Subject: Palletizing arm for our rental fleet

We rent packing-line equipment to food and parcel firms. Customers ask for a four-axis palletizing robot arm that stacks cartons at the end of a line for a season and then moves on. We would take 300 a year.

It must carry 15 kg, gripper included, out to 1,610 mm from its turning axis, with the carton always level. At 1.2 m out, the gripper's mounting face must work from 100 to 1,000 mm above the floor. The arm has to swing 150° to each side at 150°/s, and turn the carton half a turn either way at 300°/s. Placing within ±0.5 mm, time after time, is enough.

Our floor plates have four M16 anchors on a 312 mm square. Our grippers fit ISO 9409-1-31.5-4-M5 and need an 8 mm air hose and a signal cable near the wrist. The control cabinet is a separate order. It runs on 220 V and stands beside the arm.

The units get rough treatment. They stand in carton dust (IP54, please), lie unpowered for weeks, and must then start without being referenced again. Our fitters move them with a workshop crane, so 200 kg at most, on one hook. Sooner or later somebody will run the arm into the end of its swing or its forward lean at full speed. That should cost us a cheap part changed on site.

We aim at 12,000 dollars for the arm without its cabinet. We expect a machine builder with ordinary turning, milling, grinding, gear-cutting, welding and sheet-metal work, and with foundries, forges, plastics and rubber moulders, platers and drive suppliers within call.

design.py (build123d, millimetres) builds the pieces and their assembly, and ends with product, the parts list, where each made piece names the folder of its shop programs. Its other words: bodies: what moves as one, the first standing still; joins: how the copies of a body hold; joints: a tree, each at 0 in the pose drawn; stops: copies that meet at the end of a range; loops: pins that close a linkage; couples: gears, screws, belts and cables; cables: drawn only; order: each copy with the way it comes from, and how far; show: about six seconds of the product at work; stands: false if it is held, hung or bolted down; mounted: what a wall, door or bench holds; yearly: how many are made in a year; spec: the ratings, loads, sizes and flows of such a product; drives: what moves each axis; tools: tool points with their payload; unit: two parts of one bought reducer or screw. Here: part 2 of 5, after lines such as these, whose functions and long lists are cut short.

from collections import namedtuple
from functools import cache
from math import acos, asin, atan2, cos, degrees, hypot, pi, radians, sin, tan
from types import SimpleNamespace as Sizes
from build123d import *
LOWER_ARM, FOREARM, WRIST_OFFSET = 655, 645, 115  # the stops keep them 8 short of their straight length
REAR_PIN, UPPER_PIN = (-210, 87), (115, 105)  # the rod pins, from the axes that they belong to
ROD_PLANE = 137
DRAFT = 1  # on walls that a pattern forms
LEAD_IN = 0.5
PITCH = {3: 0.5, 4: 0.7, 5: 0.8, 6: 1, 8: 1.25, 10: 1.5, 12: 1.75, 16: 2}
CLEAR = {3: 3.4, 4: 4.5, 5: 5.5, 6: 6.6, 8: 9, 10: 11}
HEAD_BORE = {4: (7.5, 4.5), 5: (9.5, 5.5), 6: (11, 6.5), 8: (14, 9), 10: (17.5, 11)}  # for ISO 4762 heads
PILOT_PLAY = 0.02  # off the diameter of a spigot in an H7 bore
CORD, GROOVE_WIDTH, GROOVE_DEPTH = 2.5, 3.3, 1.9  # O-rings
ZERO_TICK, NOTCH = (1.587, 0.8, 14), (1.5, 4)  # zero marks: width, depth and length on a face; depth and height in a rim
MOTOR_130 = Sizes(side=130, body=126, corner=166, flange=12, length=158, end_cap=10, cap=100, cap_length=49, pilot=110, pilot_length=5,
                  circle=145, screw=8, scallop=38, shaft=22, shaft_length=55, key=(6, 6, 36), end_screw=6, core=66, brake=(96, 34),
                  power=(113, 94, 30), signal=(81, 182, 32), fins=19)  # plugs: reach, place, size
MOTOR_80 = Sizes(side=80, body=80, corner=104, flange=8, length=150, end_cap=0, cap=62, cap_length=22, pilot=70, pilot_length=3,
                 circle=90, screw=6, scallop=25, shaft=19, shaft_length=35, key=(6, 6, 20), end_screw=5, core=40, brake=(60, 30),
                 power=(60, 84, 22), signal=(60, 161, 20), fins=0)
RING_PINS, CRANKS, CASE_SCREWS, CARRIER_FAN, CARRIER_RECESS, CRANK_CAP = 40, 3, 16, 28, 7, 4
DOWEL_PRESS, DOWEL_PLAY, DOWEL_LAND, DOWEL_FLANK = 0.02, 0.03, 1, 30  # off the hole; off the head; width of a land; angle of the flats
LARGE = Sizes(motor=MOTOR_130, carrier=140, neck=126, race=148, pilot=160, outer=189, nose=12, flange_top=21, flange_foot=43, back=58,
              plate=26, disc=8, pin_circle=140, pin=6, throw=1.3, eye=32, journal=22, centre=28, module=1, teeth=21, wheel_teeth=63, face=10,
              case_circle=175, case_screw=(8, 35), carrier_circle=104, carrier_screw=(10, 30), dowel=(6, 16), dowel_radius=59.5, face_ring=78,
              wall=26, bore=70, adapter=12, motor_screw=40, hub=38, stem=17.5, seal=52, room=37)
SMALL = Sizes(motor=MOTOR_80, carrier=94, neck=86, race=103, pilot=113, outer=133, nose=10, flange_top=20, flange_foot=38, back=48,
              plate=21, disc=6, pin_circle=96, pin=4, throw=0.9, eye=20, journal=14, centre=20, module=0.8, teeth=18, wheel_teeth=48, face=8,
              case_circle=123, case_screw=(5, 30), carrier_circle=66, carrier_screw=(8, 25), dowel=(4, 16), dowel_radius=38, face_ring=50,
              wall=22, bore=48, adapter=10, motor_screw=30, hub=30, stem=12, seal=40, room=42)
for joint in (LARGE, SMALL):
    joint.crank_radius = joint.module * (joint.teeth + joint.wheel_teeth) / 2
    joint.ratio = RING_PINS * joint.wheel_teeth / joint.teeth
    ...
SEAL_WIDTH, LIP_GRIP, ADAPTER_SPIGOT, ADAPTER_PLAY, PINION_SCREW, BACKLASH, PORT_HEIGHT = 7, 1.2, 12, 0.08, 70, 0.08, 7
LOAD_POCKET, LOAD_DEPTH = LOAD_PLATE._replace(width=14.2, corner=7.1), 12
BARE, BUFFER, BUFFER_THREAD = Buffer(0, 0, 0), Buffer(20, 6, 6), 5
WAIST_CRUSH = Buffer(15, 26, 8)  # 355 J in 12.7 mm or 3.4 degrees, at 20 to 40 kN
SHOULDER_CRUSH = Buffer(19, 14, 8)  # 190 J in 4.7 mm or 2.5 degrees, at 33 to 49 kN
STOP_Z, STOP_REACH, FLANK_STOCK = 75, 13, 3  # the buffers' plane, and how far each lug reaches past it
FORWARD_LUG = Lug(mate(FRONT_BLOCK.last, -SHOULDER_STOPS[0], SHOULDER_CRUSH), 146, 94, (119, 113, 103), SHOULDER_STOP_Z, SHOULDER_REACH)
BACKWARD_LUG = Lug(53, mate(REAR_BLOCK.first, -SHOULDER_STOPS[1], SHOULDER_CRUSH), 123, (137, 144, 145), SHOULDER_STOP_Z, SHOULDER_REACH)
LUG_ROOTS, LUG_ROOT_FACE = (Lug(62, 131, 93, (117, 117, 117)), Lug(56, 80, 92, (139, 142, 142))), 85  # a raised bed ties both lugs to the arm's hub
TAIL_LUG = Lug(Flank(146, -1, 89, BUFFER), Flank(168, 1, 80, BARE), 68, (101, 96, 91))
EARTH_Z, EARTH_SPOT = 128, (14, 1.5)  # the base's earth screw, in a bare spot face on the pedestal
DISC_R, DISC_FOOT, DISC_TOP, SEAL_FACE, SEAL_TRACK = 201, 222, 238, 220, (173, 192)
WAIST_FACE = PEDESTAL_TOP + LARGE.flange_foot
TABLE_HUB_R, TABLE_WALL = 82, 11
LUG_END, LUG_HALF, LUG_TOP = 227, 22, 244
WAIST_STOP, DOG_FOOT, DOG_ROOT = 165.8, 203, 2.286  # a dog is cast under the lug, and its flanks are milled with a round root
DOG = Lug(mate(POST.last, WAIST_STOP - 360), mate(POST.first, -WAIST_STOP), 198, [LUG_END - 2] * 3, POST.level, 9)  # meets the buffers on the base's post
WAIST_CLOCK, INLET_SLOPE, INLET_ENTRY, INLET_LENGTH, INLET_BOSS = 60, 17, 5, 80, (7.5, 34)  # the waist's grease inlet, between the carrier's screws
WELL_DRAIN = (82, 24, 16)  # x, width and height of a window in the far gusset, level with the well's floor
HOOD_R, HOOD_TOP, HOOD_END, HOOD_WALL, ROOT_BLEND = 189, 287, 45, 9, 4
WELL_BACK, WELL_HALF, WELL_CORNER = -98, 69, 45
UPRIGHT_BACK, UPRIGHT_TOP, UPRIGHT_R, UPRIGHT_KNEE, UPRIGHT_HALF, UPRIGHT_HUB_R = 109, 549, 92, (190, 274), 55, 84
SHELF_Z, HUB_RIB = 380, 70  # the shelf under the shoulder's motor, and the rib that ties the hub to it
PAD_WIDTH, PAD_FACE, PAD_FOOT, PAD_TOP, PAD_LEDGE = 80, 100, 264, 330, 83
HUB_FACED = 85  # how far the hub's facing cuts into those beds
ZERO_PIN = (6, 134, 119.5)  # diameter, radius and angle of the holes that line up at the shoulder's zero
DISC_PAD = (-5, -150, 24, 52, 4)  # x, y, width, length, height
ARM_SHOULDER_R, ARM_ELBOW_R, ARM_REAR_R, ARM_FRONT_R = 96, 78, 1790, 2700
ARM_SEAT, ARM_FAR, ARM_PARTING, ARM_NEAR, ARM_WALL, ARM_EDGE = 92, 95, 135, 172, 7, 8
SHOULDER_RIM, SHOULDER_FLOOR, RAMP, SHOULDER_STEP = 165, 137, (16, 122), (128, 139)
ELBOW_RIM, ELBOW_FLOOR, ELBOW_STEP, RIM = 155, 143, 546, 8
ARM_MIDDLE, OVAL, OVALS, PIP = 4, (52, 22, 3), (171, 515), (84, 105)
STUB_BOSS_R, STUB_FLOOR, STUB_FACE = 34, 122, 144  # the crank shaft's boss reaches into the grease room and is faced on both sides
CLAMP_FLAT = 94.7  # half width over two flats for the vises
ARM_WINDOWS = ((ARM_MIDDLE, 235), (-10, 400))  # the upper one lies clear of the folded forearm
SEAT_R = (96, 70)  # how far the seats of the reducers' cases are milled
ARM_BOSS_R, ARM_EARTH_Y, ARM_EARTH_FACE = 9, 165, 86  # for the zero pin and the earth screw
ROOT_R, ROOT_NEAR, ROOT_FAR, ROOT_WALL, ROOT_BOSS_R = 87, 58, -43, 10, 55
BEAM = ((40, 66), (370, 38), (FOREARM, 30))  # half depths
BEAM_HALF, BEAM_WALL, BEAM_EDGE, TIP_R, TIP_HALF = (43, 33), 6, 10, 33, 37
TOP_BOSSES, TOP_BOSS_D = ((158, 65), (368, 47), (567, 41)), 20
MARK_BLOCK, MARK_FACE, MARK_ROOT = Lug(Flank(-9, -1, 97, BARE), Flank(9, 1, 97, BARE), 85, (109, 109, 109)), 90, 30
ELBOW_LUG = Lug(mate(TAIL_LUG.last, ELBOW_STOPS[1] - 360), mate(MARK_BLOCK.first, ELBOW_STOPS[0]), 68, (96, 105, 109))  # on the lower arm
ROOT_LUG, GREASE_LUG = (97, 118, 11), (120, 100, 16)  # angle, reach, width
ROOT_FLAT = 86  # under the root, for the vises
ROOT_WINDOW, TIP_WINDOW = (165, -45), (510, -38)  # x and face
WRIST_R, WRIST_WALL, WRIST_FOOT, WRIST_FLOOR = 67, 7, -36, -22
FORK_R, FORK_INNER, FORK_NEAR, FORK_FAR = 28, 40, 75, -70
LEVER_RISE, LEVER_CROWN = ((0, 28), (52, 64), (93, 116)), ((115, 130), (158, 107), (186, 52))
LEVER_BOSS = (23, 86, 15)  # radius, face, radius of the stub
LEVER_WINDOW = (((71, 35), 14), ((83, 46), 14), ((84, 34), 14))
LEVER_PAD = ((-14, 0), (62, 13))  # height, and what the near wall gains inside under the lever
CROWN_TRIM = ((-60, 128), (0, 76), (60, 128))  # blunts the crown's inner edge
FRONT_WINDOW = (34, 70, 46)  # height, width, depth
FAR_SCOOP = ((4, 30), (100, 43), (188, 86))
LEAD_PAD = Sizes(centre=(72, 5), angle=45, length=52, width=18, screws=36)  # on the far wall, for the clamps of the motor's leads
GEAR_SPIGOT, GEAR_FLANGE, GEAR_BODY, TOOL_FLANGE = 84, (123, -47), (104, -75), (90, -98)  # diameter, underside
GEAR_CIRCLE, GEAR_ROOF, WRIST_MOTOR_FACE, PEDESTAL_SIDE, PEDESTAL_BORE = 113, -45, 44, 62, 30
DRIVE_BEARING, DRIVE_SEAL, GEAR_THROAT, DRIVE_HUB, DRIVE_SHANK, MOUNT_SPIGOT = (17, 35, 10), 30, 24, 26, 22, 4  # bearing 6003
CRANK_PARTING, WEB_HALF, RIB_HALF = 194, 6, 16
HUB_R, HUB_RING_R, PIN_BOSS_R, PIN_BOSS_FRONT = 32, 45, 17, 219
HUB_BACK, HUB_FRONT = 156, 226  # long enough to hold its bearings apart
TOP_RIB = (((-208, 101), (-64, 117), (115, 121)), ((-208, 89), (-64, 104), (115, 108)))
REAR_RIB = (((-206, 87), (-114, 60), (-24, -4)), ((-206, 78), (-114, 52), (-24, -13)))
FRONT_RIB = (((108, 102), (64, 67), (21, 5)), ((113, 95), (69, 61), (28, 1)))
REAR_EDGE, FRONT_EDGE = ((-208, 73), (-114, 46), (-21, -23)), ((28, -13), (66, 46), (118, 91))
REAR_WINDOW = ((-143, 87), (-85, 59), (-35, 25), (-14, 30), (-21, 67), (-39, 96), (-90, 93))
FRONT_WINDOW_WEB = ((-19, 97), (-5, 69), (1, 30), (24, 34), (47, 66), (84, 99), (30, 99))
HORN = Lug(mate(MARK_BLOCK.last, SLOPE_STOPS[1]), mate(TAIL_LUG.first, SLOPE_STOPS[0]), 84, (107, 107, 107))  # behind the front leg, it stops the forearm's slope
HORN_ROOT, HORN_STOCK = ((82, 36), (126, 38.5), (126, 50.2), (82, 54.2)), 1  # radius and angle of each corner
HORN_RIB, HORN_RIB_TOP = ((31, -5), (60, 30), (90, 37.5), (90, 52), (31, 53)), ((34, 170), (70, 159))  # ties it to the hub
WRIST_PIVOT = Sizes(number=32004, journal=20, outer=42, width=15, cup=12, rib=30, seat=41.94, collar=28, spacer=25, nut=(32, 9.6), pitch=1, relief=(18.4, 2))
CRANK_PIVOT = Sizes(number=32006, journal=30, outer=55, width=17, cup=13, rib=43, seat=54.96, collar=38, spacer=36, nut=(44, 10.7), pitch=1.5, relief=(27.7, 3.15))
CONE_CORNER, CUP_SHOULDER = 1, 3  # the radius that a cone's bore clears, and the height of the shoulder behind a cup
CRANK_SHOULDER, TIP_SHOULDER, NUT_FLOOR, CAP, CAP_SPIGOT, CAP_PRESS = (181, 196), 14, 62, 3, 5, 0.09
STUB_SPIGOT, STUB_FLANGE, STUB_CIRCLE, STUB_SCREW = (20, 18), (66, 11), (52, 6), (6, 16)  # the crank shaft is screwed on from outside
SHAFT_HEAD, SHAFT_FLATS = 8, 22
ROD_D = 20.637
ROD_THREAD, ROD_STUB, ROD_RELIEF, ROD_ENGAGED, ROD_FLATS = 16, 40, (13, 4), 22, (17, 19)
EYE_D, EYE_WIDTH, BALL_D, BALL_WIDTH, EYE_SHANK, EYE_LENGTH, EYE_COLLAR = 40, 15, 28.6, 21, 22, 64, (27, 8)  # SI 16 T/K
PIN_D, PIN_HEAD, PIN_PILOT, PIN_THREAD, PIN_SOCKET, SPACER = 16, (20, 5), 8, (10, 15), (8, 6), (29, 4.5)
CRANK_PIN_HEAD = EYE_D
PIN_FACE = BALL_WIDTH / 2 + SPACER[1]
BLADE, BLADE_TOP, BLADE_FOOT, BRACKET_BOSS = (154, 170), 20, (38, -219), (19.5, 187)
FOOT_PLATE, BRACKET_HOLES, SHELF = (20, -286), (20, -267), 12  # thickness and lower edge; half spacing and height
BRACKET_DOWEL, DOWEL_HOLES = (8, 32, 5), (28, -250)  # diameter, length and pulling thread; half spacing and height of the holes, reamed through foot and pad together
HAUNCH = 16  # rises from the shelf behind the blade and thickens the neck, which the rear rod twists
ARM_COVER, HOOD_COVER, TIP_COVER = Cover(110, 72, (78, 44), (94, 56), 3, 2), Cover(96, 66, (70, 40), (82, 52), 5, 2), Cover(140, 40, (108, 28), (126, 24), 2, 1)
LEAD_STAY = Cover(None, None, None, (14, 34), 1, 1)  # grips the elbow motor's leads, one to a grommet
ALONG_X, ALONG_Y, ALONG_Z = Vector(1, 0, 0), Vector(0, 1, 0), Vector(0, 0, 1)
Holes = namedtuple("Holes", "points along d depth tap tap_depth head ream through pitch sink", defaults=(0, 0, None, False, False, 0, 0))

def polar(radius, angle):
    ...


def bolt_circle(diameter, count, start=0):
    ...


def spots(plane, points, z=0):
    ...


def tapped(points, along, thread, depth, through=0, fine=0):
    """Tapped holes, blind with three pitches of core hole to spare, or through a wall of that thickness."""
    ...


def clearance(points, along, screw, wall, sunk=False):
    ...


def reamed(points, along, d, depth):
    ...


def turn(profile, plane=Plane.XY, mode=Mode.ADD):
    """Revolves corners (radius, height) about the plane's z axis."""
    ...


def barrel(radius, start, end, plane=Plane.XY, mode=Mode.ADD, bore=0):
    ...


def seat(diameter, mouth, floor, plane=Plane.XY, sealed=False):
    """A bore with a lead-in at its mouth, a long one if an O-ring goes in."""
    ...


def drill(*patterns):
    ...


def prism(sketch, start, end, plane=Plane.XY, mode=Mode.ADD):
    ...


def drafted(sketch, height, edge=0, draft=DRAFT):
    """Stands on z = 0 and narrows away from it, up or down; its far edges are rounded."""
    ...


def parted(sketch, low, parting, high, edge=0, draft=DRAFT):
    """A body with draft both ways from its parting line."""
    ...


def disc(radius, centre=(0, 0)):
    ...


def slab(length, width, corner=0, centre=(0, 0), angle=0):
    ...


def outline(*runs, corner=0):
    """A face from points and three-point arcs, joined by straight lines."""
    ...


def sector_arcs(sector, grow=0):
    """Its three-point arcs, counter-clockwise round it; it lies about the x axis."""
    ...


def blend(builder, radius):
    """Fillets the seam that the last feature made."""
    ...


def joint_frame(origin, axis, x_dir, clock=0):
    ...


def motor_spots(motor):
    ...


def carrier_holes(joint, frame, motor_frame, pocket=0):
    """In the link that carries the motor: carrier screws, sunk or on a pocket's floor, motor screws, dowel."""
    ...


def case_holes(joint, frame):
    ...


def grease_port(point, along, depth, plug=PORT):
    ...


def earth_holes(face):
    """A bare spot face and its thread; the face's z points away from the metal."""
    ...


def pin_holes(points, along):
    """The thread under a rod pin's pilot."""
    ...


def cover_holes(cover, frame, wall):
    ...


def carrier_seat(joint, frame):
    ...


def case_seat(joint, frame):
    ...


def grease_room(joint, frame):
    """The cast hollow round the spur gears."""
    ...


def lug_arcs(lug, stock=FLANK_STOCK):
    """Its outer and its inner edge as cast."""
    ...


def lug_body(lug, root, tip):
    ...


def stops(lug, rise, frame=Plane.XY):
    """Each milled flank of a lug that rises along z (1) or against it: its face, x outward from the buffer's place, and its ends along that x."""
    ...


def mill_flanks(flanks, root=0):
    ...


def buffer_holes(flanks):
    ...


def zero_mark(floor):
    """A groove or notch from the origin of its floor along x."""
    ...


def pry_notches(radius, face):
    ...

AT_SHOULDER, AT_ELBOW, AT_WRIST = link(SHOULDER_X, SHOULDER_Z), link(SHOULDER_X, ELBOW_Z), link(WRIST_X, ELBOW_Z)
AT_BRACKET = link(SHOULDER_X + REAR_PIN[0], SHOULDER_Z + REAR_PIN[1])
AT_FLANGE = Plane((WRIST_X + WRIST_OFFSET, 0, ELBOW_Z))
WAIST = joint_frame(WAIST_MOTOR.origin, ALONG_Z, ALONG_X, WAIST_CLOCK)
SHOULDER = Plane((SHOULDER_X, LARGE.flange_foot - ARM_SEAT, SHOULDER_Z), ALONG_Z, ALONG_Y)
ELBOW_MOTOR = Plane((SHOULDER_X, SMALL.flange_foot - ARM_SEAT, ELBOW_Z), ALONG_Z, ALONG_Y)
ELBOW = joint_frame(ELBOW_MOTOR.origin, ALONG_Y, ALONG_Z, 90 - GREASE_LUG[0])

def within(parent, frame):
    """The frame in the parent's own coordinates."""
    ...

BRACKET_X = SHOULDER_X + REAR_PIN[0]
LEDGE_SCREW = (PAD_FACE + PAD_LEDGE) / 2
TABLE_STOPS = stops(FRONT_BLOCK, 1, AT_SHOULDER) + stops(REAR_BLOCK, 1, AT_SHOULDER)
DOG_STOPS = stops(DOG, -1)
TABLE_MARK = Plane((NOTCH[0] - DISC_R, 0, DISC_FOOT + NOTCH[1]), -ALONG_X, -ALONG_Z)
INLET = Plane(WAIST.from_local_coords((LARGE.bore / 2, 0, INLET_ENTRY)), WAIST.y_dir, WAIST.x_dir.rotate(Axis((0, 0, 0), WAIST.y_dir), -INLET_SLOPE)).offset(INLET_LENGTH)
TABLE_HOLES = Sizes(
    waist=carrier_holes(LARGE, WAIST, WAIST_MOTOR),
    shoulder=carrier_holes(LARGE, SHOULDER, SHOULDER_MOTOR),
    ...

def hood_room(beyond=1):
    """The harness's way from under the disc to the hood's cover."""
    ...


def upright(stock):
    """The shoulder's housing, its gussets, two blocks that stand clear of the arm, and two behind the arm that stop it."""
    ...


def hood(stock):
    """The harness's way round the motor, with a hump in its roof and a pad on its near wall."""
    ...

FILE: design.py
def turntable_outside(stock=0):
    x, y, width, length, height = DISC_PAD
    with BuildPart() as body:
        add(Pos(0, 0, DISC_FOOT) * drafted(disc(DISC_R), DISC_TOP - DISC_FOOT, 6))
        add([hood(stock), upright(stock)])
        face, top, ledge, back = -PAD_FACE - stock, PAD_TOP + stock, 1 - PAD_LEDGE, -WELL_HALF - 3
        prism(outline((back, DISC_TOP - 1), (1 - PAD_FACE, DISC_TOP - 1), (1 - PAD_FACE, PAD_FOOT), (face, PAD_FOOT), (face, top), (ledge, top), (ledge, PAD_TOP - 1), (back, PAD_TOP - 22)),
              BRACKET_X - PAD_WIDTH / 2, BRACKET_X + PAD_WIDTH / 2, Plane.YZ)
        fillet(body.edges().filter_by(Axis.Z).sort_by_distance((UPRIGHT_BACK, -WELL_HALF - TABLE_WALL, SHELF_Z))[0], 3)
        floor = body.faces().filter_by(Plane.XY).filter_by(lambda f: abs(f.center().Z - DISC_TOP) < 0.01).sort_by(SortBy.AREA)[-1]
        fillet(floor.inner_wires()[0].edges(), ROOT_BLEND)
        with Locations((0, 0, DISC_FOOT)):
            add(drafted(slab(40, 2 * LUG_HALF, 4, (LUG_END - 20, 0)), LUG_TOP - DISC_FOOT, 3))
        fillet(new_edges(body.obj_before, *body.to_combine, combined=body.part).filter_by_position(Axis.Z, DISC_FOOT + 1, LUG_TOP), ROOT_BLEND)
        outer, inner = lug_arcs(DOG)
        add(Pos(0, 0, DISC_FOOT + 1) * drafted(outline(*outer[::2], *inner[::2]), DOG_FOOT - DISC_FOOT - 1))
        blend(body, 2)
        with Locations((0, 0, DISC_FOOT)):
            add(drafted(disc(TABLE_HUB_R), WAIST_FACE - CARRIER_RECESS - stock - DISC_FOOT, draft=5))
        turn([(SEAL_TRACK[0] - 1, DISC_FOOT), (SEAL_TRACK[0], SEAL_FACE - stock), (SEAL_TRACK[1], SEAL_FACE - stock), (SEAL_TRACK[1] + 1, DISC_FOOT)])
        add(Pos(0, 0, DISC_TOP - 1) * drafted(slab(width, length, 8, (x, y)), height + 1, 1.5, 5))
        blend(body, 2)
        prism(slab(MOTOR_130.side + 2, MOTOR_130.side + 2, 25), DISC_TOP - 1, WAIST_FACE + LARGE.wall + stock)
        barrel(INLET_BOSS[0], -INLET_BOSS[1], 0, INLET)
        place, width, height = WELL_DRAIN
        prism(slab(width, height, 3, (place, DISC_TOP + height / 2)), -WELL_HALF - TABLE_WALL - ROOT_BLEND - 1, 1 - WELL_HALF, Plane.XZ, Mode.SUBTRACT)
    return body.part


@cache
def make_turntable():
    with BuildPart() as table:
        add(turntable_outside())
        add(hood_room(), mode=Mode.SUBTRACT)
        for frame in (WAIST, SHOULDER):
            carrier_seat(LARGE, frame)
        barrel(HUB_FACED, -2 * CARRIER_RECESS, -CARRIER_RECESS, SHOULDER, Mode.SUBTRACT)
        mill_flanks(TABLE_STOPS)
        mill_flanks(DOG_STOPS, DOG_ROOT)
        zero_mark(TABLE_MARK)
        holes = TABLE_HOLES
        drill(*holes.waist, *holes.shoulder, holes.pad, holes.ledge, holes.dowels, holes.hood, holes.clamp, holes.port, holes.inlet, holes.loop, holes.zero,
              holes.eye_spot, holes.eye, *holes.earth)
    return table.part


# Lower arm: ductile iron, a cored box with a seat for a reducer's case at each end
ARM_SHOULDER, ARM_ELBOW = within(AT_SHOULDER, SHOULDER), within(AT_SHOULDER, ELBOW)
ARM_FACES = [Plane((x, y, ARM_SEAT), ALONG_Y, -ALONG_Z) for x, y in ARM_WINDOWS]
ARM_HEAD = Plane((0, LOWER_ARM, 0))
ARM_LUGS = ((FORWARD_LUG, Plane.XY), (BACKWARD_LUG, Plane.XY), (ELBOW_LUG, ARM_HEAD))
ARM_STOPS = [stop for lug, frame in ARM_LUGS for stop in stops(lug, -1, frame)]
ARM_MARK = Plane((ARM_ELBOW_R - 2, LOWER_ARM, ARM_FAR + ARM_EDGE + 1), ALONG_X, -ALONG_Z)
ARM_EARTH = Plane((ARM_MIDDLE, ARM_EARTH_Y, ARM_EARTH_FACE + EARTH_SPOT[1]), ALONG_Y, -ALONG_Z)
STUB_SPOTS = bolt_circle(*STUB_CIRCLE)

ARM_HOLES = Sizes(
    shoulder=case_holes(LARGE, ARM_SHOULDER),
    elbow=case_holes(SMALL, ARM_ELBOW),
    stub=tapped(spots(ARM_HEAD, STUB_SPOTS, STUB_FACE), -ALONG_Z, STUB_SCREW[0], STUB_SCREW[1] - STUB_FLANGE[1] + HEAD_BORE[STUB_SCREW[0]][1] + 2),
    lower_cover=cover_holes(ARM_COVER, ARM_FACES[0], ARM_FAR + ARM_WALL - ARM_SEAT),
    upper_cover=cover_holes(ARM_COVER, ARM_FACES[1], ARM_FAR + ARM_WALL - ARM_SEAT),
    shoulder_port=grease_port((-CLAMP_FLAT, 0, ARM_SEAT + 28), ALONG_X, 22),
    elbow_port=grease_port((-ARM_ELBOW_R, LOWER_ARM, ARM_SEAT + 28), ALONG_X, 27),
    zero=reamed(spots(Plane.XY, [polar(*ZERO_PIN[1:])], ARM_SEAT), ALONG_Z, ZERO_PIN[0], 6),
    spot=earth_holes(ARM_EARTH)[0],
    earth=earth_holes(ARM_EARTH)[1])


def arm_plan(inset=0):
    """Two end circles, and a hollow arc that touches both on each side."""
    ends, sides = (ARM_SHOULDER_R - inset, ARM_ELBOW_R - inset), []
    for way, radius in ((1, ARM_FRONT_R + inset), (-1, ARM_REAR_R + inset)):
        y = ((radius + ends[0]) ** 2 - (radius + ends[1]) ** 2 + LOWER_ARM ** 2) / (2 * LOWER_ARM)
        x = way * ((radius + ends[0]) ** 2 - y ** 2) ** 0.5
        low, high = (end / (radius + end) for end in ends)
        sides.append(((x * low, y * low), (x - way * radius, y), (x * high, LOWER_ARM + (y - LOWER_ARM) * high)))
    front, rear = sides
    return outline(front, (front[2], (0, LOWER_ARM + ends[1]), rear[2]), rear[::-1], (rear[0], (0, -ends[0]), front[0]))


def arm_recess(low, high, floor, corner):
    with BuildSketch() as plan:
        add(arm_plan(RIM + 1))
        add(slab(300, high - low, centre=(0, (low + high) / 2)), mode=Mode.INTERSECT)
        fillet(plan.vertices().filter_by(lambda v: min(abs(v.Y - low), abs(v.Y - high)) < 0.01), corner)
    return Pos(0, 0, ARM_NEAR + 2) * drafted(plan.sketch, floor - ARM_NEAR - 2, 3, 1.5)


def lower_arm_outside(stock=0):
    top = LOWER_ARM + ARM_ELBOW_R + 5
    with BuildPart() as body:
        add(parted(arm_plan(), ARM_FAR, ARM_PARTING, ARM_NEAR, ARM_EDGE))
        prism(outline((-110, 80), (top, 80), (top, ELBOW_RIM), (ELBOW_STEP, ELBOW_RIM), (ELBOW_STEP - 1, ARM_NEAR - 7), (ELBOW_STEP - 10, ARM_NEAR + 1),
                      (SHOULDER_STEP[1] + 1, ARM_NEAR + 1), (SHOULDER_STEP[0], SHOULDER_RIM - 1.5), (-110, SHOULDER_RIM - 1.5)), -110, 110, Plane.YZ, Mode.INTERSECT)
        with BuildPart(mode=Mode.PRIVATE) as recess:
            add(arm_recess(-110, SHOULDER_STEP[0] - 1, SHOULDER_FLOOR, 12))
            prism(outline((RAMP[0], SHOULDER_FLOOR), (RAMP[0], 120), (RAMP[1] + 20, 120), (RAMP[1] + 20, SHOULDER_RIM - 5), (RAMP[1], SHOULDER_RIM - 5)), -110, 110, Plane.YZ, Mode.SUBTRACT)
        add([recess.part, arm_recess(ELBOW_STEP + 1, top, ELBOW_FLOOR, 8)], mode=Mode.SUBTRACT)
        for y in OVALS:
            with BuildSketch(mode=Mode.PRIVATE) as oval:
                SlotOverall(OVAL[0] + 1, OVAL[1] + 1)
            add(Pos(ARM_MIDDLE, y, ARM_NEAR - 1) * drafted(oval.sketch, OVAL[2] + 1, 1.5, 5))
        add(Pos(0, LOWER_ARM, ELBOW_FLOOR - 1) * drafted(disc(STUB_BOSS_R), STUB_FACE + stock - ELBOW_FLOOR + 1, draft=2))
        with Locations((*PIP, ARM_PARTING)):
            Sphere(4, rotation=(0, 90, 0))
        for y, radius in ((0, ARM_SHOULDER_R), (LOWER_ARM, ARM_ELBOW_R - 8)):
            add(Pos(0, y, ARM_FAR + ARM_EDGE + 1) * drafted(disc(radius - 0.8), ARM_SEAT - stock - ARM_FAR - ARM_EDGE - 1))
        for face in ARM_FACES:
            add(face.offset(-4).location * drafted(slab(ARM_COVER.length + 2, ARM_COVER.width + 2, 8), 4 + stock, draft=3))
        for lug, frame in ARM_LUGS:
            add(frame.location * lug_body(lug, ARM_FAR + ARM_EDGE + 1, lug.level - lug.reach))
        for bed in LUG_ROOTS:
            add(lug_body(bed, ARM_FAR + 2, LUG_ROOT_FACE))
        for centre, face in ((polar(*ZERO_PIN[1:]), ARM_SEAT - stock), ((ARM_MIDDLE, ARM_EARTH_Y), ARM_EARTH_FACE)):
            add(Pos(*centre, ARM_FAR + ARM_EDGE) * drafted(disc(ARM_BOSS_R), face - ARM_FAR - ARM_EDGE))
        add(parted(slab(2 * CLAMP_FLAT, 3 * LOWER_ARM), 50, ARM_PARTING, 180), mode=Mode.INTERSECT)
    return body.part


def lower_arm_room(beyond=1):
    with BuildPart() as room:
        prism(arm_plan(ARM_WALL + 0.5), ARM_FAR + ARM_WALL, ARM_NEAR - ARM_WALL)
        fillet(room.edges().filter_by(Plane.XY), 4)
        prism(outline((RAMP[0] + 54, 90), (LOWER_ARM - 52, 90), (LOWER_ARM - 52, ELBOW_FLOOR - ARM_WALL), (ELBOW_STEP - 8, ELBOW_FLOOR - ARM_WALL), (ELBOW_STEP - 14, ARM_NEAR),
                      (SHOULDER_STEP[1] + 6, ARM_NEAR), (RAMP[1] + 4, SHOULDER_RIM - 5 - ARM_WALL), (RAMP[0] + 54, SHOULDER_FLOOR + 4)), -110, 110, Plane.YZ, Mode.INTERSECT)
        for y, radius in ((0, ARM_SHOULDER_R), (LOWER_ARM, ARM_ELBOW_R - 7)):
            prism(disc(radius, (0, y)), 80, ARM_NEAR, mode=Mode.SUBTRACT)
        for face in ARM_FACES:
            prism(slab(*ARM_COVER.window, 8), -20, 3 + beyond, face)
    return room.part


def stub_boss(stock=0):
    """On the floor of the elbow's grease room, round the crank shaft's spigot and screws."""
    root = ARM_SEAT + SMALL.room + 1
    return Pos(0, LOWER_ARM, root) * drafted(disc(STUB_BOSS_R), STUB_FLOOR - stock - root, draft=5)


@cache
def make_lower_arm():
    with BuildPart() as arm:
        add(lower_arm_outside())
        add(lower_arm_room(), mode=Mode.SUBTRACT)
        for joint, frame, radius in zip((LARGE, SMALL), (ARM_SHOULDER, ARM_ELBOW), SEAT_R):
            grease_room(joint, frame)
            barrel(radius, -joint.flange_foot, 0, frame, Mode.SUBTRACT)
            case_seat(joint, frame)
        add(stub_boss())
        seat(STUB_SPIGOT[0], STUB_FACE, STUB_FLOOR - 1, ARM_HEAD, sealed=True)
        mill_flanks(ARM_STOPS)
        zero_mark(ARM_MARK)
        drill(*vars(ARM_HOLES).values(), *buffer_holes(ARM_STOPS))
    return arm.part


# Forearm: A356-T6, a cored beam parted on its middle plane
FORE_ELBOW, FORE_MOTOR = within(AT_ELBOW, ELBOW), within(AT_ELBOW, ELBOW_MOTOR)
ROOT_FACE, TIP_FACE = (Plane((x, 0, z), ALONG_X, -ALONG_Z) for x, z in (ROOT_WINDOW, TIP_WINDOW))
FORE_TIP = Plane((FOREARM, 0, 0))
ROOT_SEAT = FORE_ELBOW.origin.Z - SMALL.wall
FORE_STOPS = stops(MARK_BLOCK, 1) + stops(TAIL_LUG, 1)
FORE_MARK = Plane((MARK_BLOCK.inner + 10, 0, MARK_FACE - ZERO_TICK[1]), -ALONG_X, ALONG_Z)
LOAD_SEATS = [joint_frame(FORE_ELBOW.offset(SMALL.wall - LOAD_DEPTH).origin, FORE_ELBOW.z_dir, FORE_ELBOW.x_dir, 60 + 120 * k) for k in range(CRANKS)]
STAY_SEAT = Plane((0, -ROOT_FLAT, 0), (0, *polar(1, DRAFT - 90)), (0, *polar(1, DRAFT + 180)))  # on the root's flat, x toward the motor
FORE_HOLES = Sizes(
    elbow=carrier_holes(SMALL, FORE_ELBOW, FORE_MOTOR, LOAD_DEPTH),
    stay=tapped(spots(STAY_SEAT, [(x, 0) for x in LEAD_STAY.screws]), -STAY_SEAT.z_dir, 5, ROOT_WALL, through=ROOT_WALL),
    root_cover=cover_holes(ARM_COVER, ROOT_FACE, 13),
    tip_cover=cover_holes(TIP_COVER, TIP_FACE, 11),
    port=grease_port(FORE_ELBOW.from_local_coords((GREASE_LUG[1], 0, PORT_HEIGHT)), -FORE_ELBOW.x_dir, GREASE_LUG[1] - SMALL.bore / 2 + 1))


def beam(inset=0):
    top = tuple((x, y - inset) for x, y in BEAM)
    (start, _), _, (end, _) = BEAM
    root, tip = (half - inset for half in BEAM_HALF)
    with BuildPart() as body:
        add(parted(outline(top[::-1], tuple((x, -y) for x, y in top)), -50, 0, 50))
        prism(outline((start + 2, -root), (end - 2, -tip), (end - 2, tip), (start + 2, root)), -80, 80, Plane.XZ, Mode.INTERSECT)
        fillet([e for e in body.edges() if e.length > 400 and abs(e.center().Z) > 10], BEAM_EDGE - inset)
    return body.part


def forearm_outside(stock=0):
    with BuildPart() as body:
        add(parted(disc(ROOT_R + 0.5), ROOT_FAR - 3, 0, ROOT_NEAR, 3))
        add(parted(slab(200, 2 * ROOT_FLAT + 10, centre=(0, 5)), -60, 0, 60), mode=Mode.INTERSECT)
        add(beam())
        blend(body, 3)
        add(FORE_TIP.location * parted(disc(TIP_R), -TIP_HALF - stock, 0, TIP_HALF + stock))
        add(Pos(0, 0, ROOT_NEAR - 1) * drafted(disc(ROOT_BOSS_R), FORE_ELBOW.origin.Z + CARRIER_RECESS + stock - ROOT_NEAR + 1, draft=5))
        add(lug_body(MARK_BLOCK, MARK_ROOT, MARK_FACE))
        for angle, reach, width in (ROOT_LUG, GREASE_LUG):
            add(parted(slab(reach - ROOT_R + 8, width + 1, 2, polar((reach + ROOT_R - 7) / 2, angle), angle), -6, 0, ROOT_NEAR - 3, 1.5))
            blend(body, 1.5)
        add(parted(outline(*lug_arcs(TAIL_LUG)), -6, 0, STOP_Z + STOP_REACH))
        for x, top in TOP_BOSSES:
            turn([(0, top - 14), (TOP_BOSS_D / 2 + 1, top - 14), (TOP_BOSS_D / 2, top - 2), (TOP_BOSS_D / 2 - 1.5, top - 0.3), (0, top)], Plane((x, 0, 0), ALONG_X, ALONG_Y))
        for cover, plane in ((ARM_COVER, ROOT_FACE), (TIP_COVER, TIP_FACE)):
            add(plane.offset(-8).location * drafted(slab(cover.length + 2, cover.width + 2, 8), 8 + stock, draft=3))
    return body.part


def forearm_room(beyond=1):
    with BuildPart() as room:
        add(beam(BEAM_WALL))
        for x, radius in ((0, ROOT_R), (FOREARM, TIP_R)):
            prism(disc(radius, (x, 0)), -60, 60, mode=Mode.SUBTRACT)
        for cover, face in ((ARM_COVER, ROOT_FACE), (TIP_COVER, TIP_FACE)):
            prism(slab(*cover.window, 8), -20, 3 + beyond, face)
    return room.part


def motor_pocket(stock=0):
    """Open to the far side, with the elbow motor's seat standing on its floor."""
    with BuildPart() as pocket:
        add(Pos(0, 0, ROOT_FAR - 5) * drafted(disc(ROOT_R - ROOT_WALL + 1), ROOT_SEAT + 8 - ROOT_FAR + 5, 5, 1.5))
        add(Pos(0, 0, ROOT_SEAT + 9) * drafted(disc(MOTOR_80.corner / 2 + 3), -9 - stock, draft=10), mode=Mode.SUBTRACT)
    return pocket.part


def tip_seats():
    for way in (1, -1):
        seat(WRIST_PIVOT.seat, way * TIP_HALF, way * TIP_SHOULDER, FORE_TIP)
    barrel(WRIST_PIVOT.outer / 2 - CUP_SHOULDER, -TIP_HALF, TIP_HALF, FORE_TIP, Mode.SUBTRACT)


@cache
def make_forearm():
    with BuildPart() as arm:
        add(forearm_outside())
        add([forearm_room(), motor_pocket()], mode=Mode.SUBTRACT)
        carrier_seat(SMALL, FORE_ELBOW)
        tip_seats()
        for floor in LOAD_SEATS:
            prism(outline(*sector_arcs(LOAD_POCKET)), 0, LOAD_DEPTH + 1, floor, Mode.SUBTRACT)
        mill_flanks(FORE_STOPS)
        zero_mark(FORE_MARK)
        drill(*FORE_HOLES.elbow, FORE_HOLES.root_cover, FORE_HOLES.tip_cover, FORE_HOLES.port, FORE_HOLES.stay, *buffer_holes(FORE_STOPS))
    return arm.part


# Wrist housing: A356-T6, parted on its middle plane; one core forms the fork's inside
WRIST_AXIS = within(AT_WRIST, AT_FLANGE)
LEVER_FACE = ROD_PLANE - PIN_FACE
LEAD_FACE = Plane((*LEAD_PAD.centre, FORK_FAR), polar(1, LEAD_PAD.angle - 90), -ALONG_Z)
WRIST_HOLES = Sizes(
    leads=tapped(spots(LEAD_FACE, [(way * LEAD_PAD.screws / 2, 0) for way in (-1, 1)]), ALONG_Z, 5, WRIST_WALL - WRIST_R - FORK_FAR, through=WRIST_WALL - WRIST_R - FORK_FAR),
    gear=tapped(spots(WRIST_AXIS, bolt_circle(GEAR_CIRCLE, 8), WRIST_FOOT), ALONG_Y, 4, 11),
    pin=pin_holes([Vector(*UPPER_PIN, LEVER_FACE)], -ALONG_Z))


def wrist_plan(radius, back):
    return outline((back, -radius), ((0, -radius), (radius, 0), (0, radius)), (back, radius))


def wrist_skin():
    """The walls' outer form, with the fork still full."""
    side = outline((0, -FORK_R + 1), (WRIST_OFFSET, WRIST_FOOT + 2), (LEVER_CROWN[2][0], WRIST_FOOT + 2), LEVER_CROWN[::-1],
                   (LEVER_CROWN[0], (102, 126), LEVER_RISE[2]), LEVER_RISE[::-1])
    with BuildPart() as body:
        add(parted(side, -WRIST_R - 2, 0, WRIST_R + 2))
        prism(wrist_plan(WRIST_R - 0.4, -WRIST_OFFSET - 5), WRIST_FOOT - 5, 140, WRIST_AXIS, Mode.INTERSECT)
        add(Pos(0, 0, -WRIST_R - 3) * drafted(outline(FAR_SCOOP, (FAR_SCOOP[2][0], 150), (FAR_SCOOP[0][0], 150)), WRIST_R + 3), mode=Mode.SUBTRACT)
    return body.part


def wrist_room(back=-WRIST_OFFSET - 10, top=140):
    with BuildPart() as room:
        prism(wrist_plan(WRIST_R - WRIST_WALL, back), WRIST_FOOT - 6, top, WRIST_AXIS)
        pad = [(y, WRIST_R - WRIST_WALL - gain) for y, gain in LEVER_PAD]
        prism(outline((pad[0][0], WRIST_R), *pad, (top + 1, pad[1][1]), (top + 1, WRIST_R)), back - 1 + WRIST_OFFSET, WRIST_OFFSET + WRIST_R, Plane.YZ, Mode.SUBTRACT)
        prism(outline(tuple((y, z) for z, y in CROWN_TRIM), (top, CROWN_TRIM[2][0]), (top, CROWN_TRIM[0][0])), WRIST_OFFSET + 20, WRIST_OFFSET + WRIST_R + top - 130, Plane.YZ)
        height, width, depth = FRONT_WINDOW
        prism(slab(depth, width, 18, (height, 0)), WRIST_OFFSET, WRIST_OFFSET + WRIST_R + top - 130, Plane.YZ)
    return room.part


def wrist_casting(stock=0):
    with BuildSketch() as window:
        add(outline(*(centre for centre, _ in LEVER_WINDOW)))
        offset(amount=LEVER_WINDOW[0][1] + 0.5)
    with BuildPart() as body:
        add(wrist_skin())
        add(wrist_room(), mode=Mode.SUBTRACT)
        barrel(WRIST_R, WRIST_FOOT - stock, WRIST_FLOOR, WRIST_AXIS)
        add(Pos(0, 0, WRIST_R + 1) * drafted(window.sketch, -24, draft=2), mode=Mode.SUBTRACT)
        for way, end in ((1, FORK_NEAR), (-1, FORK_FAR)):
            add(Pos(0, 0, way * (FORK_INNER - stock)) * drafted(disc(FORK_R + 0.6), end + way * (2 * stock - FORK_INNER)))
        add(LEAD_FACE.offset(-6).location * drafted(slab(LEAD_PAD.length, LEAD_PAD.width, 6), 6 + stock, draft=3))
        radius, face, stub = LEVER_BOSS
        with Locations((*UPPER_PIN, WRIST_R - WRIST_WALL)):
            add(drafted(disc(radius), face - WRIST_R + WRIST_WALL, 2))
            add(drafted(disc(stub + 1), LEVER_FACE + stock - WRIST_R + WRIST_WALL))
        blend(body, 3)
    return body.part


@cache
def make_wrist_housing():
    with BuildPart() as wrist:
        add(wrist_casting())
        seat(GEAR_SPIGOT, WRIST_FOOT, WRIST_FLOOR + 1, WRIST_AXIS)
        seat(WRIST_PIVOT.collar, FORK_FAR, 0)
        seat(WRIST_PIVOT.seat, FORK_NEAR, NUT_FLOOR)
        barrel(WRIST_PIVOT.journal / 2, 0, FORK_NEAR, mode=Mode.SUBTRACT)
        seat(PIN_D, LEVER_FACE, LEVER_FACE - PIN_PILOT - 1, Plane((*UPPER_PIN, 0)))
        pry_notches(FORK_R, FORK_NEAR)
        drill(*vars(WRIST_HOLES).values())
    return wrist.part


# Bell crank: ductile iron, a ribbed web with two windows. The elbow's peak against the horn gives 175 MPa there,
# 270 MPa in the crank shaft's journal and 30 kN on the inner bearing, whose static rating is 44
CRANK_FACE = ROD_PLANE + PIN_FACE
CRANK_HOLES = pin_holes([Vector(*pin, CRANK_FACE) for pin in (REAR_PIN, UPPER_PIN)], ALONG_Z)
CRANK_STOPS = stops(HORN, -1)


def crank_rib(upper, lower):
    """It runs from boss to boss on both sides of the web, thinner at its rounded crests."""
    root = outline(upper, lower[::-1])
    crest = outline(tuple((x, y - 0.6) for x, y in upper), tuple((x, y + 0.6) for x, y in lower[::-1]))
    with BuildPart() as rib:
        loft([Pos(0, 0, CRANK_PARTING + way * RIB_HALF) * (crest if way else root) for way in (-1, 0, 1)], ruled=True)
        fillet([e for e in rib.edges() if e.length > 60 and abs(e.center().Z - CRANK_PARTING) > RIB_HALF - 1], 1.5)
    return rib.part


def crank_horn():
    """It reaches past the lower arm's head to the forearm's lugs."""
    outer, inner = lug_arcs(HORN, HORN_STOCK)
    root, tip = outline(*(polar(*corner) for corner in HORN_ROOT)), outline(inner[2], outer[0], outer[2], inner[0])
    corners, (low, high) = [polar(*corner) for corner in HORN_RIB], HORN_RIB_TOP
    with BuildPart() as horn:
        add(Pos(0, 0, CRANK_PARTING) * drafted(outline(tuple(corners[:3]), *corners[3:]), high[1] - CRANK_PARTING))
        turn([(0, low[1]), low, high, (high[0], high[1] - 1), (0, high[1] - 1)], mode=Mode.SUBTRACT)
        loft([Pos(0, 0, CRANK_PARTING) * root, Pos(0, 0, STOP_Z - STOP_REACH) * tip], ruled=True)
    return horn.part


def bell_crank_casting(stock=0):
    a, b = REAR_WINDOW, FRONT_WINDOW_WEB
    with BuildSketch() as web:
        add(outline(REAR_EDGE, FRONT_EDGE, tuple((x, y - 2) for x, y in TOP_RIB[0][::-1])))
        with BuildSketch(mode=Mode.PRIVATE) as windows:
            add([outline(a[:3], a[3:6], (a[5], a[6], a[0])), outline(b[:3], b[3:6], (b[5], b[6], b[0]))])
            Circle(HUB_RING_R, mode=Mode.SUBTRACT)
            fillet(windows.vertices(), 3.5)
        add(windows.sketch, mode=Mode.SUBTRACT)
    with BuildPart() as body:
        add(parted(web.sketch, CRANK_PARTING - WEB_HALF, CRANK_PARTING, CRANK_PARTING + WEB_HALF, 1.5))
        for upper, lower in (TOP_RIB, REAR_RIB, FRONT_RIB):
            add(crank_rib(upper, lower))
        add(crank_horn())
        add(parted(disc(HUB_R + 0.5), HUB_BACK - stock, CRANK_PARTING, HUB_FRONT + stock))
        for pin in (REAR_PIN, UPPER_PIN):
            with Locations((*pin, CRANK_PARTING)):
                add([drafted(disc(PIN_BOSS_R + 0.5), PIN_BOSS_FRONT - CRANK_PARTING, 1.5), drafted(disc(PIN_BOSS_R + 0.5), CRANK_FACE - stock - CRANK_PARTING)])
        front = body.faces().filter_by(Plane.XY).filter_by(lambda f: abs(f.center().Z - CRANK_PARTING - WEB_HALF) < 0.01).sort_by(SortBy.AREA)[-1]
        fillet(front.outer_wire().edges(), 1.5)
    return body.part


@cache
def make_bell_crank():
    with BuildPart() as crank:
        add(bell_crank_casting())
        seat(CRANK_PIVOT.seat, HUB_BACK, CRANK_SHOULDER[0])
        seat(CRANK_PIVOT.seat, HUB_FRONT, CRANK_SHOULDER[1])
        barrel(CRANK_PIVOT.outer / 2 - CUP_SHOULDER, HUB_BACK, HUB_FRONT, mode=Mode.SUBTRACT)
        for pin in (REAR_PIN, UPPER_PIN):
            seat(PIN_D, CRANK_FACE, CRANK_FACE + PIN_PILOT + 1, Plane((*pin, 0)))
        mill_flanks(CRANK_STOPS)
        pry_notches(HUB_R, HUB_FRONT)
        drill(CRANK_HOLES, *buffer_holes(CRANK_STOPS))
    return crank.part


# Rod bracket: ductile iron; its shelf hooks over the turntable's pad
SHELF_FOOT = PAD_TOP - AT_BRACKET.origin.Z
SHELF_TOP = SHELF_FOOT + SHELF
BRACKET_DRILLING = Sizes(
    pin=pin_holes([Vector(0, 0, CRANK_FACE)], ALONG_Z),
    foot=clearance([Vector(x * BRACKET_HOLES[0], BRACKET_HOLES[1], PAD_FACE) for x in (-1, 1)], ALONG_Z, 6, FOOT_PLATE[0]),
    shelf=clearance([Vector(x * BRACKET_HOLES[0], SHELF_TOP, LEDGE_SCREW) for x in (-1, 1)], -ALONG_Y, 6, SHELF),
    dowels=Holes([Vector(x * DOWEL_HOLES[0], DOWEL_HOLES[1], PAD_FACE) for x in (-1, 1)], ALONG_Z, BRACKET_DOWEL[0] - DOWEL_PRESS, FOOT_PLATE[0], ream=True, through=True))


def bracket_section(stock=0):
    """Blade, neck, shelf and foot, as seen along x."""
    back, front = BLADE
    foot_front, neck_top = PAD_FACE + FOOT_PLATE[0], SHELF_TOP + HAUNCH
    return outline((0, back), (0, front), (BLADE_FOOT[1], front), (BLADE_FOOT[1] - 3, foot_front + 3), (BLADE_FOOT[1] - 6, foot_front), (FOOT_PLATE[1] - stock, foot_front),
                   (FOOT_PLATE[1] - stock, PAD_FACE - stock), (SHELF_FOOT - stock, PAD_FACE - stock), (SHELF_FOOT - stock, PAD_LEDGE), (SHELF_TOP, PAD_LEDGE),
                   (SHELF_TOP, PAD_FACE), (neck_top, PAD_FACE + HAUNCH), (neck_top + 6, back - 6), (neck_top + 12, back))

def bracket_casting(section, stock=0):
    half, low, corner = PAD_WIDTH / 2, FOOT_PLATE[1] - 1 - stock, 4 + stock
    with BuildPart() as body:
        add(section)
        prism(outline((half, 0), (-half, 0), (-half, low + corner), (corner - half, low), (half - corner, low), (half, low + corner)), 0, BLADE[1] + 2, mode=Mode.INTERSECT)
        at_shelf = BLADE_TOP + (BLADE_FOOT[0] - BLADE_TOP) * (SHELF_TOP - 1) / (BLADE_FOOT[1] - 1)
        for way in (1, -1):
            prism(outline((way * BLADE_TOP, 1), (way * BLADE_FOOT[0], BLADE_FOOT[1]), (way * BLADE_FOOT[0], BLADE_FOOT[1] - 4.5), (way * 50, BLADE_FOOT[1] - 4.5), (way * 50, 1)),
                  PAD_FACE + FOOT_PLATE[0] + 2, BLADE[1] + 3, mode=Mode.SUBTRACT)
            prism(outline((way * BLADE_TOP, 1), (way * at_shelf, SHELF_TOP), (way * 50, SHELF_TOP), (way * 50, 1)), PAD_FACE, BLADE[0], mode=Mode.SUBTRACT)
        radius, face = BRACKET_BOSS
        turn([(0, CRANK_FACE - stock), (radius + 1, CRANK_FACE - stock), (radius + 1, BLADE[1]), (radius, face - 2), (radius - 1.5, face - 0.8), (0, face)])
    return body.part


@cache
def make_rod_bracket():
    with BuildPart() as section:
        prism(bracket_section(), -PAD_WIDTH, PAD_WIDTH, Plane.YZ)
    with BuildPart() as bracket:
        add(bracket_casting(section.part))
        seat(PIN_D, CRANK_FACE, CRANK_FACE + PIN_PILOT + 1)
        drill(*vars(BRACKET_DRILLING).values())
    return bracket.part


def adapter_plan(motor, side):
    """A square whose corners are turned off."""
    with BuildSketch() as plan:
        Circle(motor.corner / 2)
        Rectangle(side, side, mode=Mode.INTERSECT)
    return plan.sketch


# Turned pieces: each has a profile of (radius, height) corners, which its lathe program follows too
def spigot(diameter):
    return (diameter - PILOT_PLAY) / 2


def adapter_profile(joint):
    motor, c, end = joint.motor, LEAD_IN, joint.wall - ADAPTER_SPIGOT
    top, r, floor = joint.motor_face, (joint.bore - ADAPTER_PLAY) / 2, joint.motor_face - motor.pilot_length - 1
    inside = [(motor.pilot / 2 + c, top), (motor.pilot / 2, top - c), (motor.pilot / 2, floor), (joint.seal / 2 + c, floor), (joint.seal / 2, floor - c),
              (joint.seal / 2, floor - SEAL_WIDTH - 1), (joint.hub / 2 + 2, floor - SEAL_WIDTH - 1), (joint.hub / 2 + 2, end)]
    return Sizes(inside=inside, under=[(r - 1, end), (r, end + 1.5), (r, joint.wall), (motor.corner / 2, joint.wall)], rim=[(motor.corner / 2, top - c), (motor.corner / 2 - c, top)],
                 groove=(joint.bore / 2 - GROOVE_DEPTH, end + 3, end + 3 + GROOVE_WIDTH), side=motor.side + 2, seal=floor - SEAL_WIDTH - 1,
                 holes=clearance(spots(Plane.XY, motor_spots(motor), top), -ALONG_Z, motor.screw, joint.adapter))


def adapter(joint):
    sizes = adapter_profile(joint)
    with BuildPart() as plate:
        turn(sizes.inside + sizes.under + sizes.rim)
        barrel(joint.bore, *sizes.groove[1:], mode=Mode.SUBTRACT, bore=sizes.groove[0])
        prism(slab(sizes.side, sizes.side), 0, joint.motor_face + 1, mode=Mode.INTERSECT)
        drill(sizes.holes)
    return plate.part


def make_large_adapter():
    return adapter(LARGE)


def make_small_adapter():
    return adapter(SMALL)


def gear_face(module, teeth, first=0):
    """Involute teeth of 20 degrees; the first one points that way."""
    pitch, root, tip = (module * (teeth / 2 + k) for k in (0, -1.25, 1))
    base = pitch * cos(radians(20))
    involute = lambda r: degrees(tan(acos(min(base / r, 1))) - acos(min(base / r, 1)))
    half = lambda r: 90 / teeth - degrees(BACKLASH / 4 / pitch) + involute(pitch) - involute(r)
    radii, runs = (max(root, base), (max(root, base) + tip) / 2, tip), []
    for k in range(teeth):
        angle = first + 360 * k / teeth
        rise, fall = (tuple(polar(r, angle + way * half(r)) for r in radii) for way in (-1, 1))
        runs += [polar(root, angle - half(root)), rise, fall[::-1], polar(root, angle + half(root))] if root < base else [rise, fall[::-1]]
    return outline(*runs)


def keyway_top(motor):
    return motor.shaft / 2 + motor.key[1] / 2 - 0.2


def keyway(motor, start, end):
    prism(slab(keyway_top(motor), motor.key[0], centre=(keyway_top(motor) / 2, 0)), start, end, mode=Mode.SUBTRACT)


def pinion_profile(joint):
    motor, c, tip, teeth_top = joint.motor, LEAD_IN, joint.module * (joint.teeth / 2 + 1), 1 - joint.gears
    hub, stem = joint.hub / 2, joint.stem / 2
    return Sizes(hub=[(hub - 1, joint.hub_top), (hub, joint.hub_top - 2), (hub, joint.hub_end + c), (hub - c, joint.hub_end)],
                 stem=[(stem + 1, joint.hub_end), (stem, joint.hub_end - 1), (stem, teeth_top), (tip, teeth_top), (tip, c - joint.pinion_end), (tip - c, -joint.pinion_end)],
                 bore=[(CLEAR[motor.end_screw] / 2, -joint.pinion_end), (CLEAR[motor.end_screw] / 2, joint.shaft_end), (motor.shaft / 2, joint.shaft_end),
                       (motor.shaft / 2, joint.hub_top - c), (motor.shaft / 2 + c, joint.hub_top)],
                 relief=(keyway_top(motor) + 0.2, joint.shaft_end, joint.shaft_end + 4), teeth=(-joint.pinion_end, teeth_top))  # chip room for the broach


def pinion(joint):
    sizes, motor = pinion_profile(joint), joint.motor
    with BuildPart() as blank:
        turn(sizes.hub + sizes.stem + sizes.bore)
        barrel(*sizes.relief, mode=Mode.SUBTRACT)
        keyway(motor, joint.shaft_end + 1, joint.hub_top + 1)
        with BuildSketch(mode=Mode.PRIVATE) as gaps:
            Circle(joint.hub / 2)
            add(gear_face(joint.module, joint.teeth), mode=Mode.SUBTRACT)
        prism(gaps.sketch, sizes.teeth[0] - 1, sizes.teeth[1] + 1, mode=Mode.SUBTRACT)
    return blank.part


def make_large_pinion():
    return pinion(LARGE)


def make_small_pinion():
    return pinion(SMALL)


def threaded_end(diameter, pitch, start, end, relief):
    """Corners of a thread from its shoulder to its chamfered tip, with a relief of that (diameter, width)."""
    way, r = 1 if end > start else -1, diameter / 2
    return [(relief[0] / 2, start), (relief[0] / 2, start + way * relief[1]), (r, start + way * relief[1]), (r, end - way * pitch * 0.75), (r - pitch * 0.75, end)]


def journal_profile(pivot, shoulder, nut):
    """From the collar, past the face that the lock nut bears on, to the thread's tip."""
    r, start = spigot(pivot.journal), nut - 1 - pivot.relief[1]
    return [(r, shoulder), (r, start), *threaded_end(2 * r, pivot.pitch, start, nut + pivot.nut[1] + 1, pivot.relief)]


CRANK_CONES = (CRANK_SHOULDER[0] - CRANK_PIVOT.width, CRANK_SHOULDER[1] + CRANK_PIVOT.width)
STUB_FOOT, STUB_TOP = STUB_FACE - STUB_SPIGOT[1], STUB_FACE + STUB_FLANGE[1]
STUB_PROFILE = Sizes(
    inner=[(spigot(STUB_SPIGOT[0]) - LEAD_IN, STUB_FOOT), (spigot(STUB_SPIGOT[0]), STUB_FOOT + 1), (spigot(STUB_SPIGOT[0]), STUB_FACE), (STUB_FLANGE[0] / 2, STUB_FACE)],
    collar=[(STUB_FLANGE[0] / 2, STUB_TOP), (CRANK_PIVOT.collar / 2, STUB_TOP), (CRANK_PIVOT.collar / 2, CRANK_CONES[0] - 1), (CRANK_PIVOT.collar / 2 - LEAD_IN, CRANK_CONES[0])],
    journal=journal_profile(CRANK_PIVOT, *CRANK_CONES))
STUB_END, STUB_ROOT = STUB_PROFILE.journal[-1][1], STUB_PROFILE.journal[0]
STUB_GROOVE = (STUB_SPIGOT[0] / 2 - GROOVE_DEPTH, STUB_FACE - 9, STUB_FACE - 9 + GROOVE_WIDTH)  # its bore opens into the elbow's grease room
STUB_HOLES = clearance(spots(Plane.XY, STUB_SPOTS, STUB_TOP), -ALONG_Z, STUB_SCREW[0], STUB_FLANGE[1], sunk=True)


def make_crank_shaft():
    with BuildPart() as shaft:
        turn([(0, STUB_FOOT), *STUB_PROFILE.inner, *STUB_PROFILE.collar, *STUB_PROFILE.journal, (0, STUB_END)])
        fillet(shaft.edges().filter_by(GeomType.CIRCLE).filter_by_position(Axis.Z, CRANK_CONES[0], CRANK_CONES[0]).sort_by(SortBy.RADIUS)[0], CONE_CORNER)
        barrel(STUB_SPIGOT[0], *STUB_GROOVE[1:], mode=Mode.SUBTRACT, bore=STUB_GROOVE[0])
        drill(STUB_HOLES)
    return shaft.part


TIP_CONE, SHAFT_FOOT, SHAFT_COLLAR = TIP_SHOULDER + WRIST_PIVOT.width, FORK_FAR - SHAFT_HEAD, spigot(WRIST_PIVOT.collar)
WRIST_SHAFT_PROFILE = [(SHAFT_COLLAR - LEAD_IN, SHAFT_FOOT), (SHAFT_COLLAR, SHAFT_FOOT + LEAD_IN), (SHAFT_COLLAR, -TIP_CONE - 1), (SHAFT_COLLAR - LEAD_IN, -TIP_CONE),
                       *journal_profile(WRIST_PIVOT, -TIP_CONE, NUT_FLOOR)]
SHAFT_END = WRIST_SHAFT_PROFILE[-1][1]


def flats(across, start, end):
    for way in (1, -1):
        prism(slab(10, 40, centre=(way * (across / 2 + 5), 0)), start, end, mode=Mode.SUBTRACT)


def make_wrist_shaft():
    with BuildPart() as shaft:
        turn([(0, SHAFT_FOOT), *WRIST_SHAFT_PROFILE, (0, SHAFT_END)])
        flats(SHAFT_FLATS, SHAFT_FOOT - 1, FORK_FAR - 1)
    return shaft.part


def ring_profile(outer, bore, length, c=0.3):
    return Sizes(outside=[(outer / 2 - c, 0), (outer / 2, c), (outer / 2, length - c), (outer / 2 - c, length)], inside=[(bore / 2 + c, length), (bore / 2, length - c), (bore / 2, 0)])


WRIST_SPACER, PIN_SPACER = ring_profile(WRIST_PIVOT.collar, WRIST_PIVOT.journal + 0.1, FORK_INNER - TIP_CONE, 0.5), ring_profile(SPACER[0], PIN_D + 0.1, SPACER[1])


def make_wrist_spacer():
    with BuildPart() as ring:
        turn(WRIST_SPACER.outside + WRIST_SPACER.inside)
    return ring.part


def make_pin_spacer():
    with BuildPart() as ring:
        turn(PIN_SPACER.outside + PIN_SPACER.inside)
    return ring.part


CRANK_CONE_SPACER = ring_profile(CRANK_PIVOT.spacer, CRANK_PIVOT.journal + 0.1, CRANK_SHOULDER[1] - CRANK_SHOULDER[0])
WRIST_CONE_SPACER = ring_profile(WRIST_PIVOT.spacer, WRIST_PIVOT.journal + 0.1, 2 * TIP_SHOULDER)


def make_crank_cone_spacer():
    with BuildPart() as ring:
        turn(CRANK_CONE_SPACER.outside + CRANK_CONE_SPACER.inside)
    return ring.part


def make_wrist_cone_spacer():
    with BuildPart() as ring:
        turn(WRIST_CONE_SPACER.outside + WRIST_CONE_SPACER.inside)
    return ring.part


def cap_profile(pivot, radius):
    r = (pivot.seat + CAP_PRESS) / 2
    return Sizes(outside=[(r - LEAD_IN, -CAP_SPIGOT), (r, 1 - CAP_SPIGOT), (r, 0), (radius, 0), (radius, CAP - 0.5), (radius - 0.5, CAP)], inside=[(0, 0), (r - 3, 0), (r - 3, -CAP_SPIGOT)])


def cap(pivot, radius):
    sizes = cap_profile(pivot, radius)
    with BuildPart() as lid:
        turn([*sizes.outside, (0, CAP), *sizes.inside])
    return lid.part


def make_crank_cap():
    return cap(CRANK_PIVOT, HUB_R)


def make_wrist_cap():
    return cap(WRIST_PIVOT, FORK_R)


CRUSH_RELIEF = (3.7, 1.5)


def crush_profile(size):
    """From the face that is struck to the tip of its stud."""
    r = size.d / 2
    return [(r - LEAD_IN, size.height), (r, size.height - LEAD_IN), (r, 0), *threaded_end(BUFFER_THREAD, PITCH[BUFFER_THREAD], 0, -size.stud, CRUSH_RELIEF)]


def crush_buffer(size):
    with BuildPart() as slug:
        turn([(0, size.height), *crush_profile(size), (0, -size.stud)])
    return slug.part


def make_waist_crush_buffer():
    return crush_buffer(WAIST_CRUSH)


def make_shoulder_crush_buffer():
    return crush_buffer(SHOULDER_CRUSH)


PIN_SHANK = BALL_WIDTH + SPACER[1] + PIN_PILOT
PIN_END = -PIN_SHANK - PIN_THREAD[1]
PIN_SOCKET_HOLE = Holes([Vector(0, 0, PIN_HEAD[1])], -ALONG_Z, PIN_SOCKET[0], PIN_SOCKET[1] + 3)


def hexagon(across, angle=0):
    with BuildSketch() as sketch:
        RegularPolygon(across / 2, 6, major_radius=False, rotation=angle)
    return sketch.sketch


def pin_profile(head):
    return [(head / 2 - 1.5, PIN_HEAD[1]), (head / 2, PIN_HEAD[1] - 1.5), (head / 2, 0), (spigot(PIN_D), 0), (spigot(PIN_D), 1 - PIN_SHANK), (spigot(PIN_D) - LEAD_IN, -PIN_SHANK),
            *threaded_end(PIN_THREAD[0], PITCH[PIN_THREAD[0]], -PIN_SHANK, PIN_END, (7.7, 3))]


def eye_pin(head):
    with BuildPart() as pin:
        turn([(0, PIN_HEAD[1]), *pin_profile(head), (0, PIN_END)])
        drill(PIN_SOCKET_HOLE)
        prism(hexagon(PIN_SOCKET[0] + 0.05), PIN_HEAD[1] - PIN_SOCKET[1], PIN_HEAD[1] + 1, mode=Mode.SUBTRACT)
    return pin.part


def make_rod_pin():
    return eye_pin(PIN_HEAD[0])


def make_crank_pin():
    """Its head is as wide as the rod's eye."""
    return eye_pin(CRANK_PIN_HEAD)


ROD_START = EYE_LENGTH - ROD_ENGAGED  # from the pin to the rod's tip


def rod_end_profile(tip, way):
    shoulder = tip + way * ROD_STUB
    return [(ROD_D / 2, shoulder + way * 1), (ROD_D / 2 - 1, shoulder), *threaded_end(ROD_THREAD, PITCH[ROD_THREAD], shoulder, tip, ROD_RELIEF)]


def rod(centres):
    """From its first pin along z: a right-hand thread at that end, a left-hand one at the other."""
    with BuildPart() as bar:
        turn([(0, ROD_START), *rod_end_profile(ROD_START, 1)[::-1], *rod_end_profile(centres - ROD_START, -1), (0, centres - ROD_START)])
        for shoulder, way in ((ROD_START + ROD_STUB, 1), (centres - ROD_START - ROD_STUB, -1)):
            flats(ROD_FLATS[0], shoulder - way * 0.5, shoulder + way * ROD_FLATS[1])
    return bar.part


def make_rear_rod():
    return rod(LOWER_ARM)


def make_upper_rod():
    return rod(FOREARM)


# The wrist's drive, on axis 4 with z from the wrist pivot's height
BEARING_TOP = WRIST_FLOOR - MOUNT_SPIGOT
BEARING_FOOT = BEARING_TOP - DRIVE_BEARING[2]
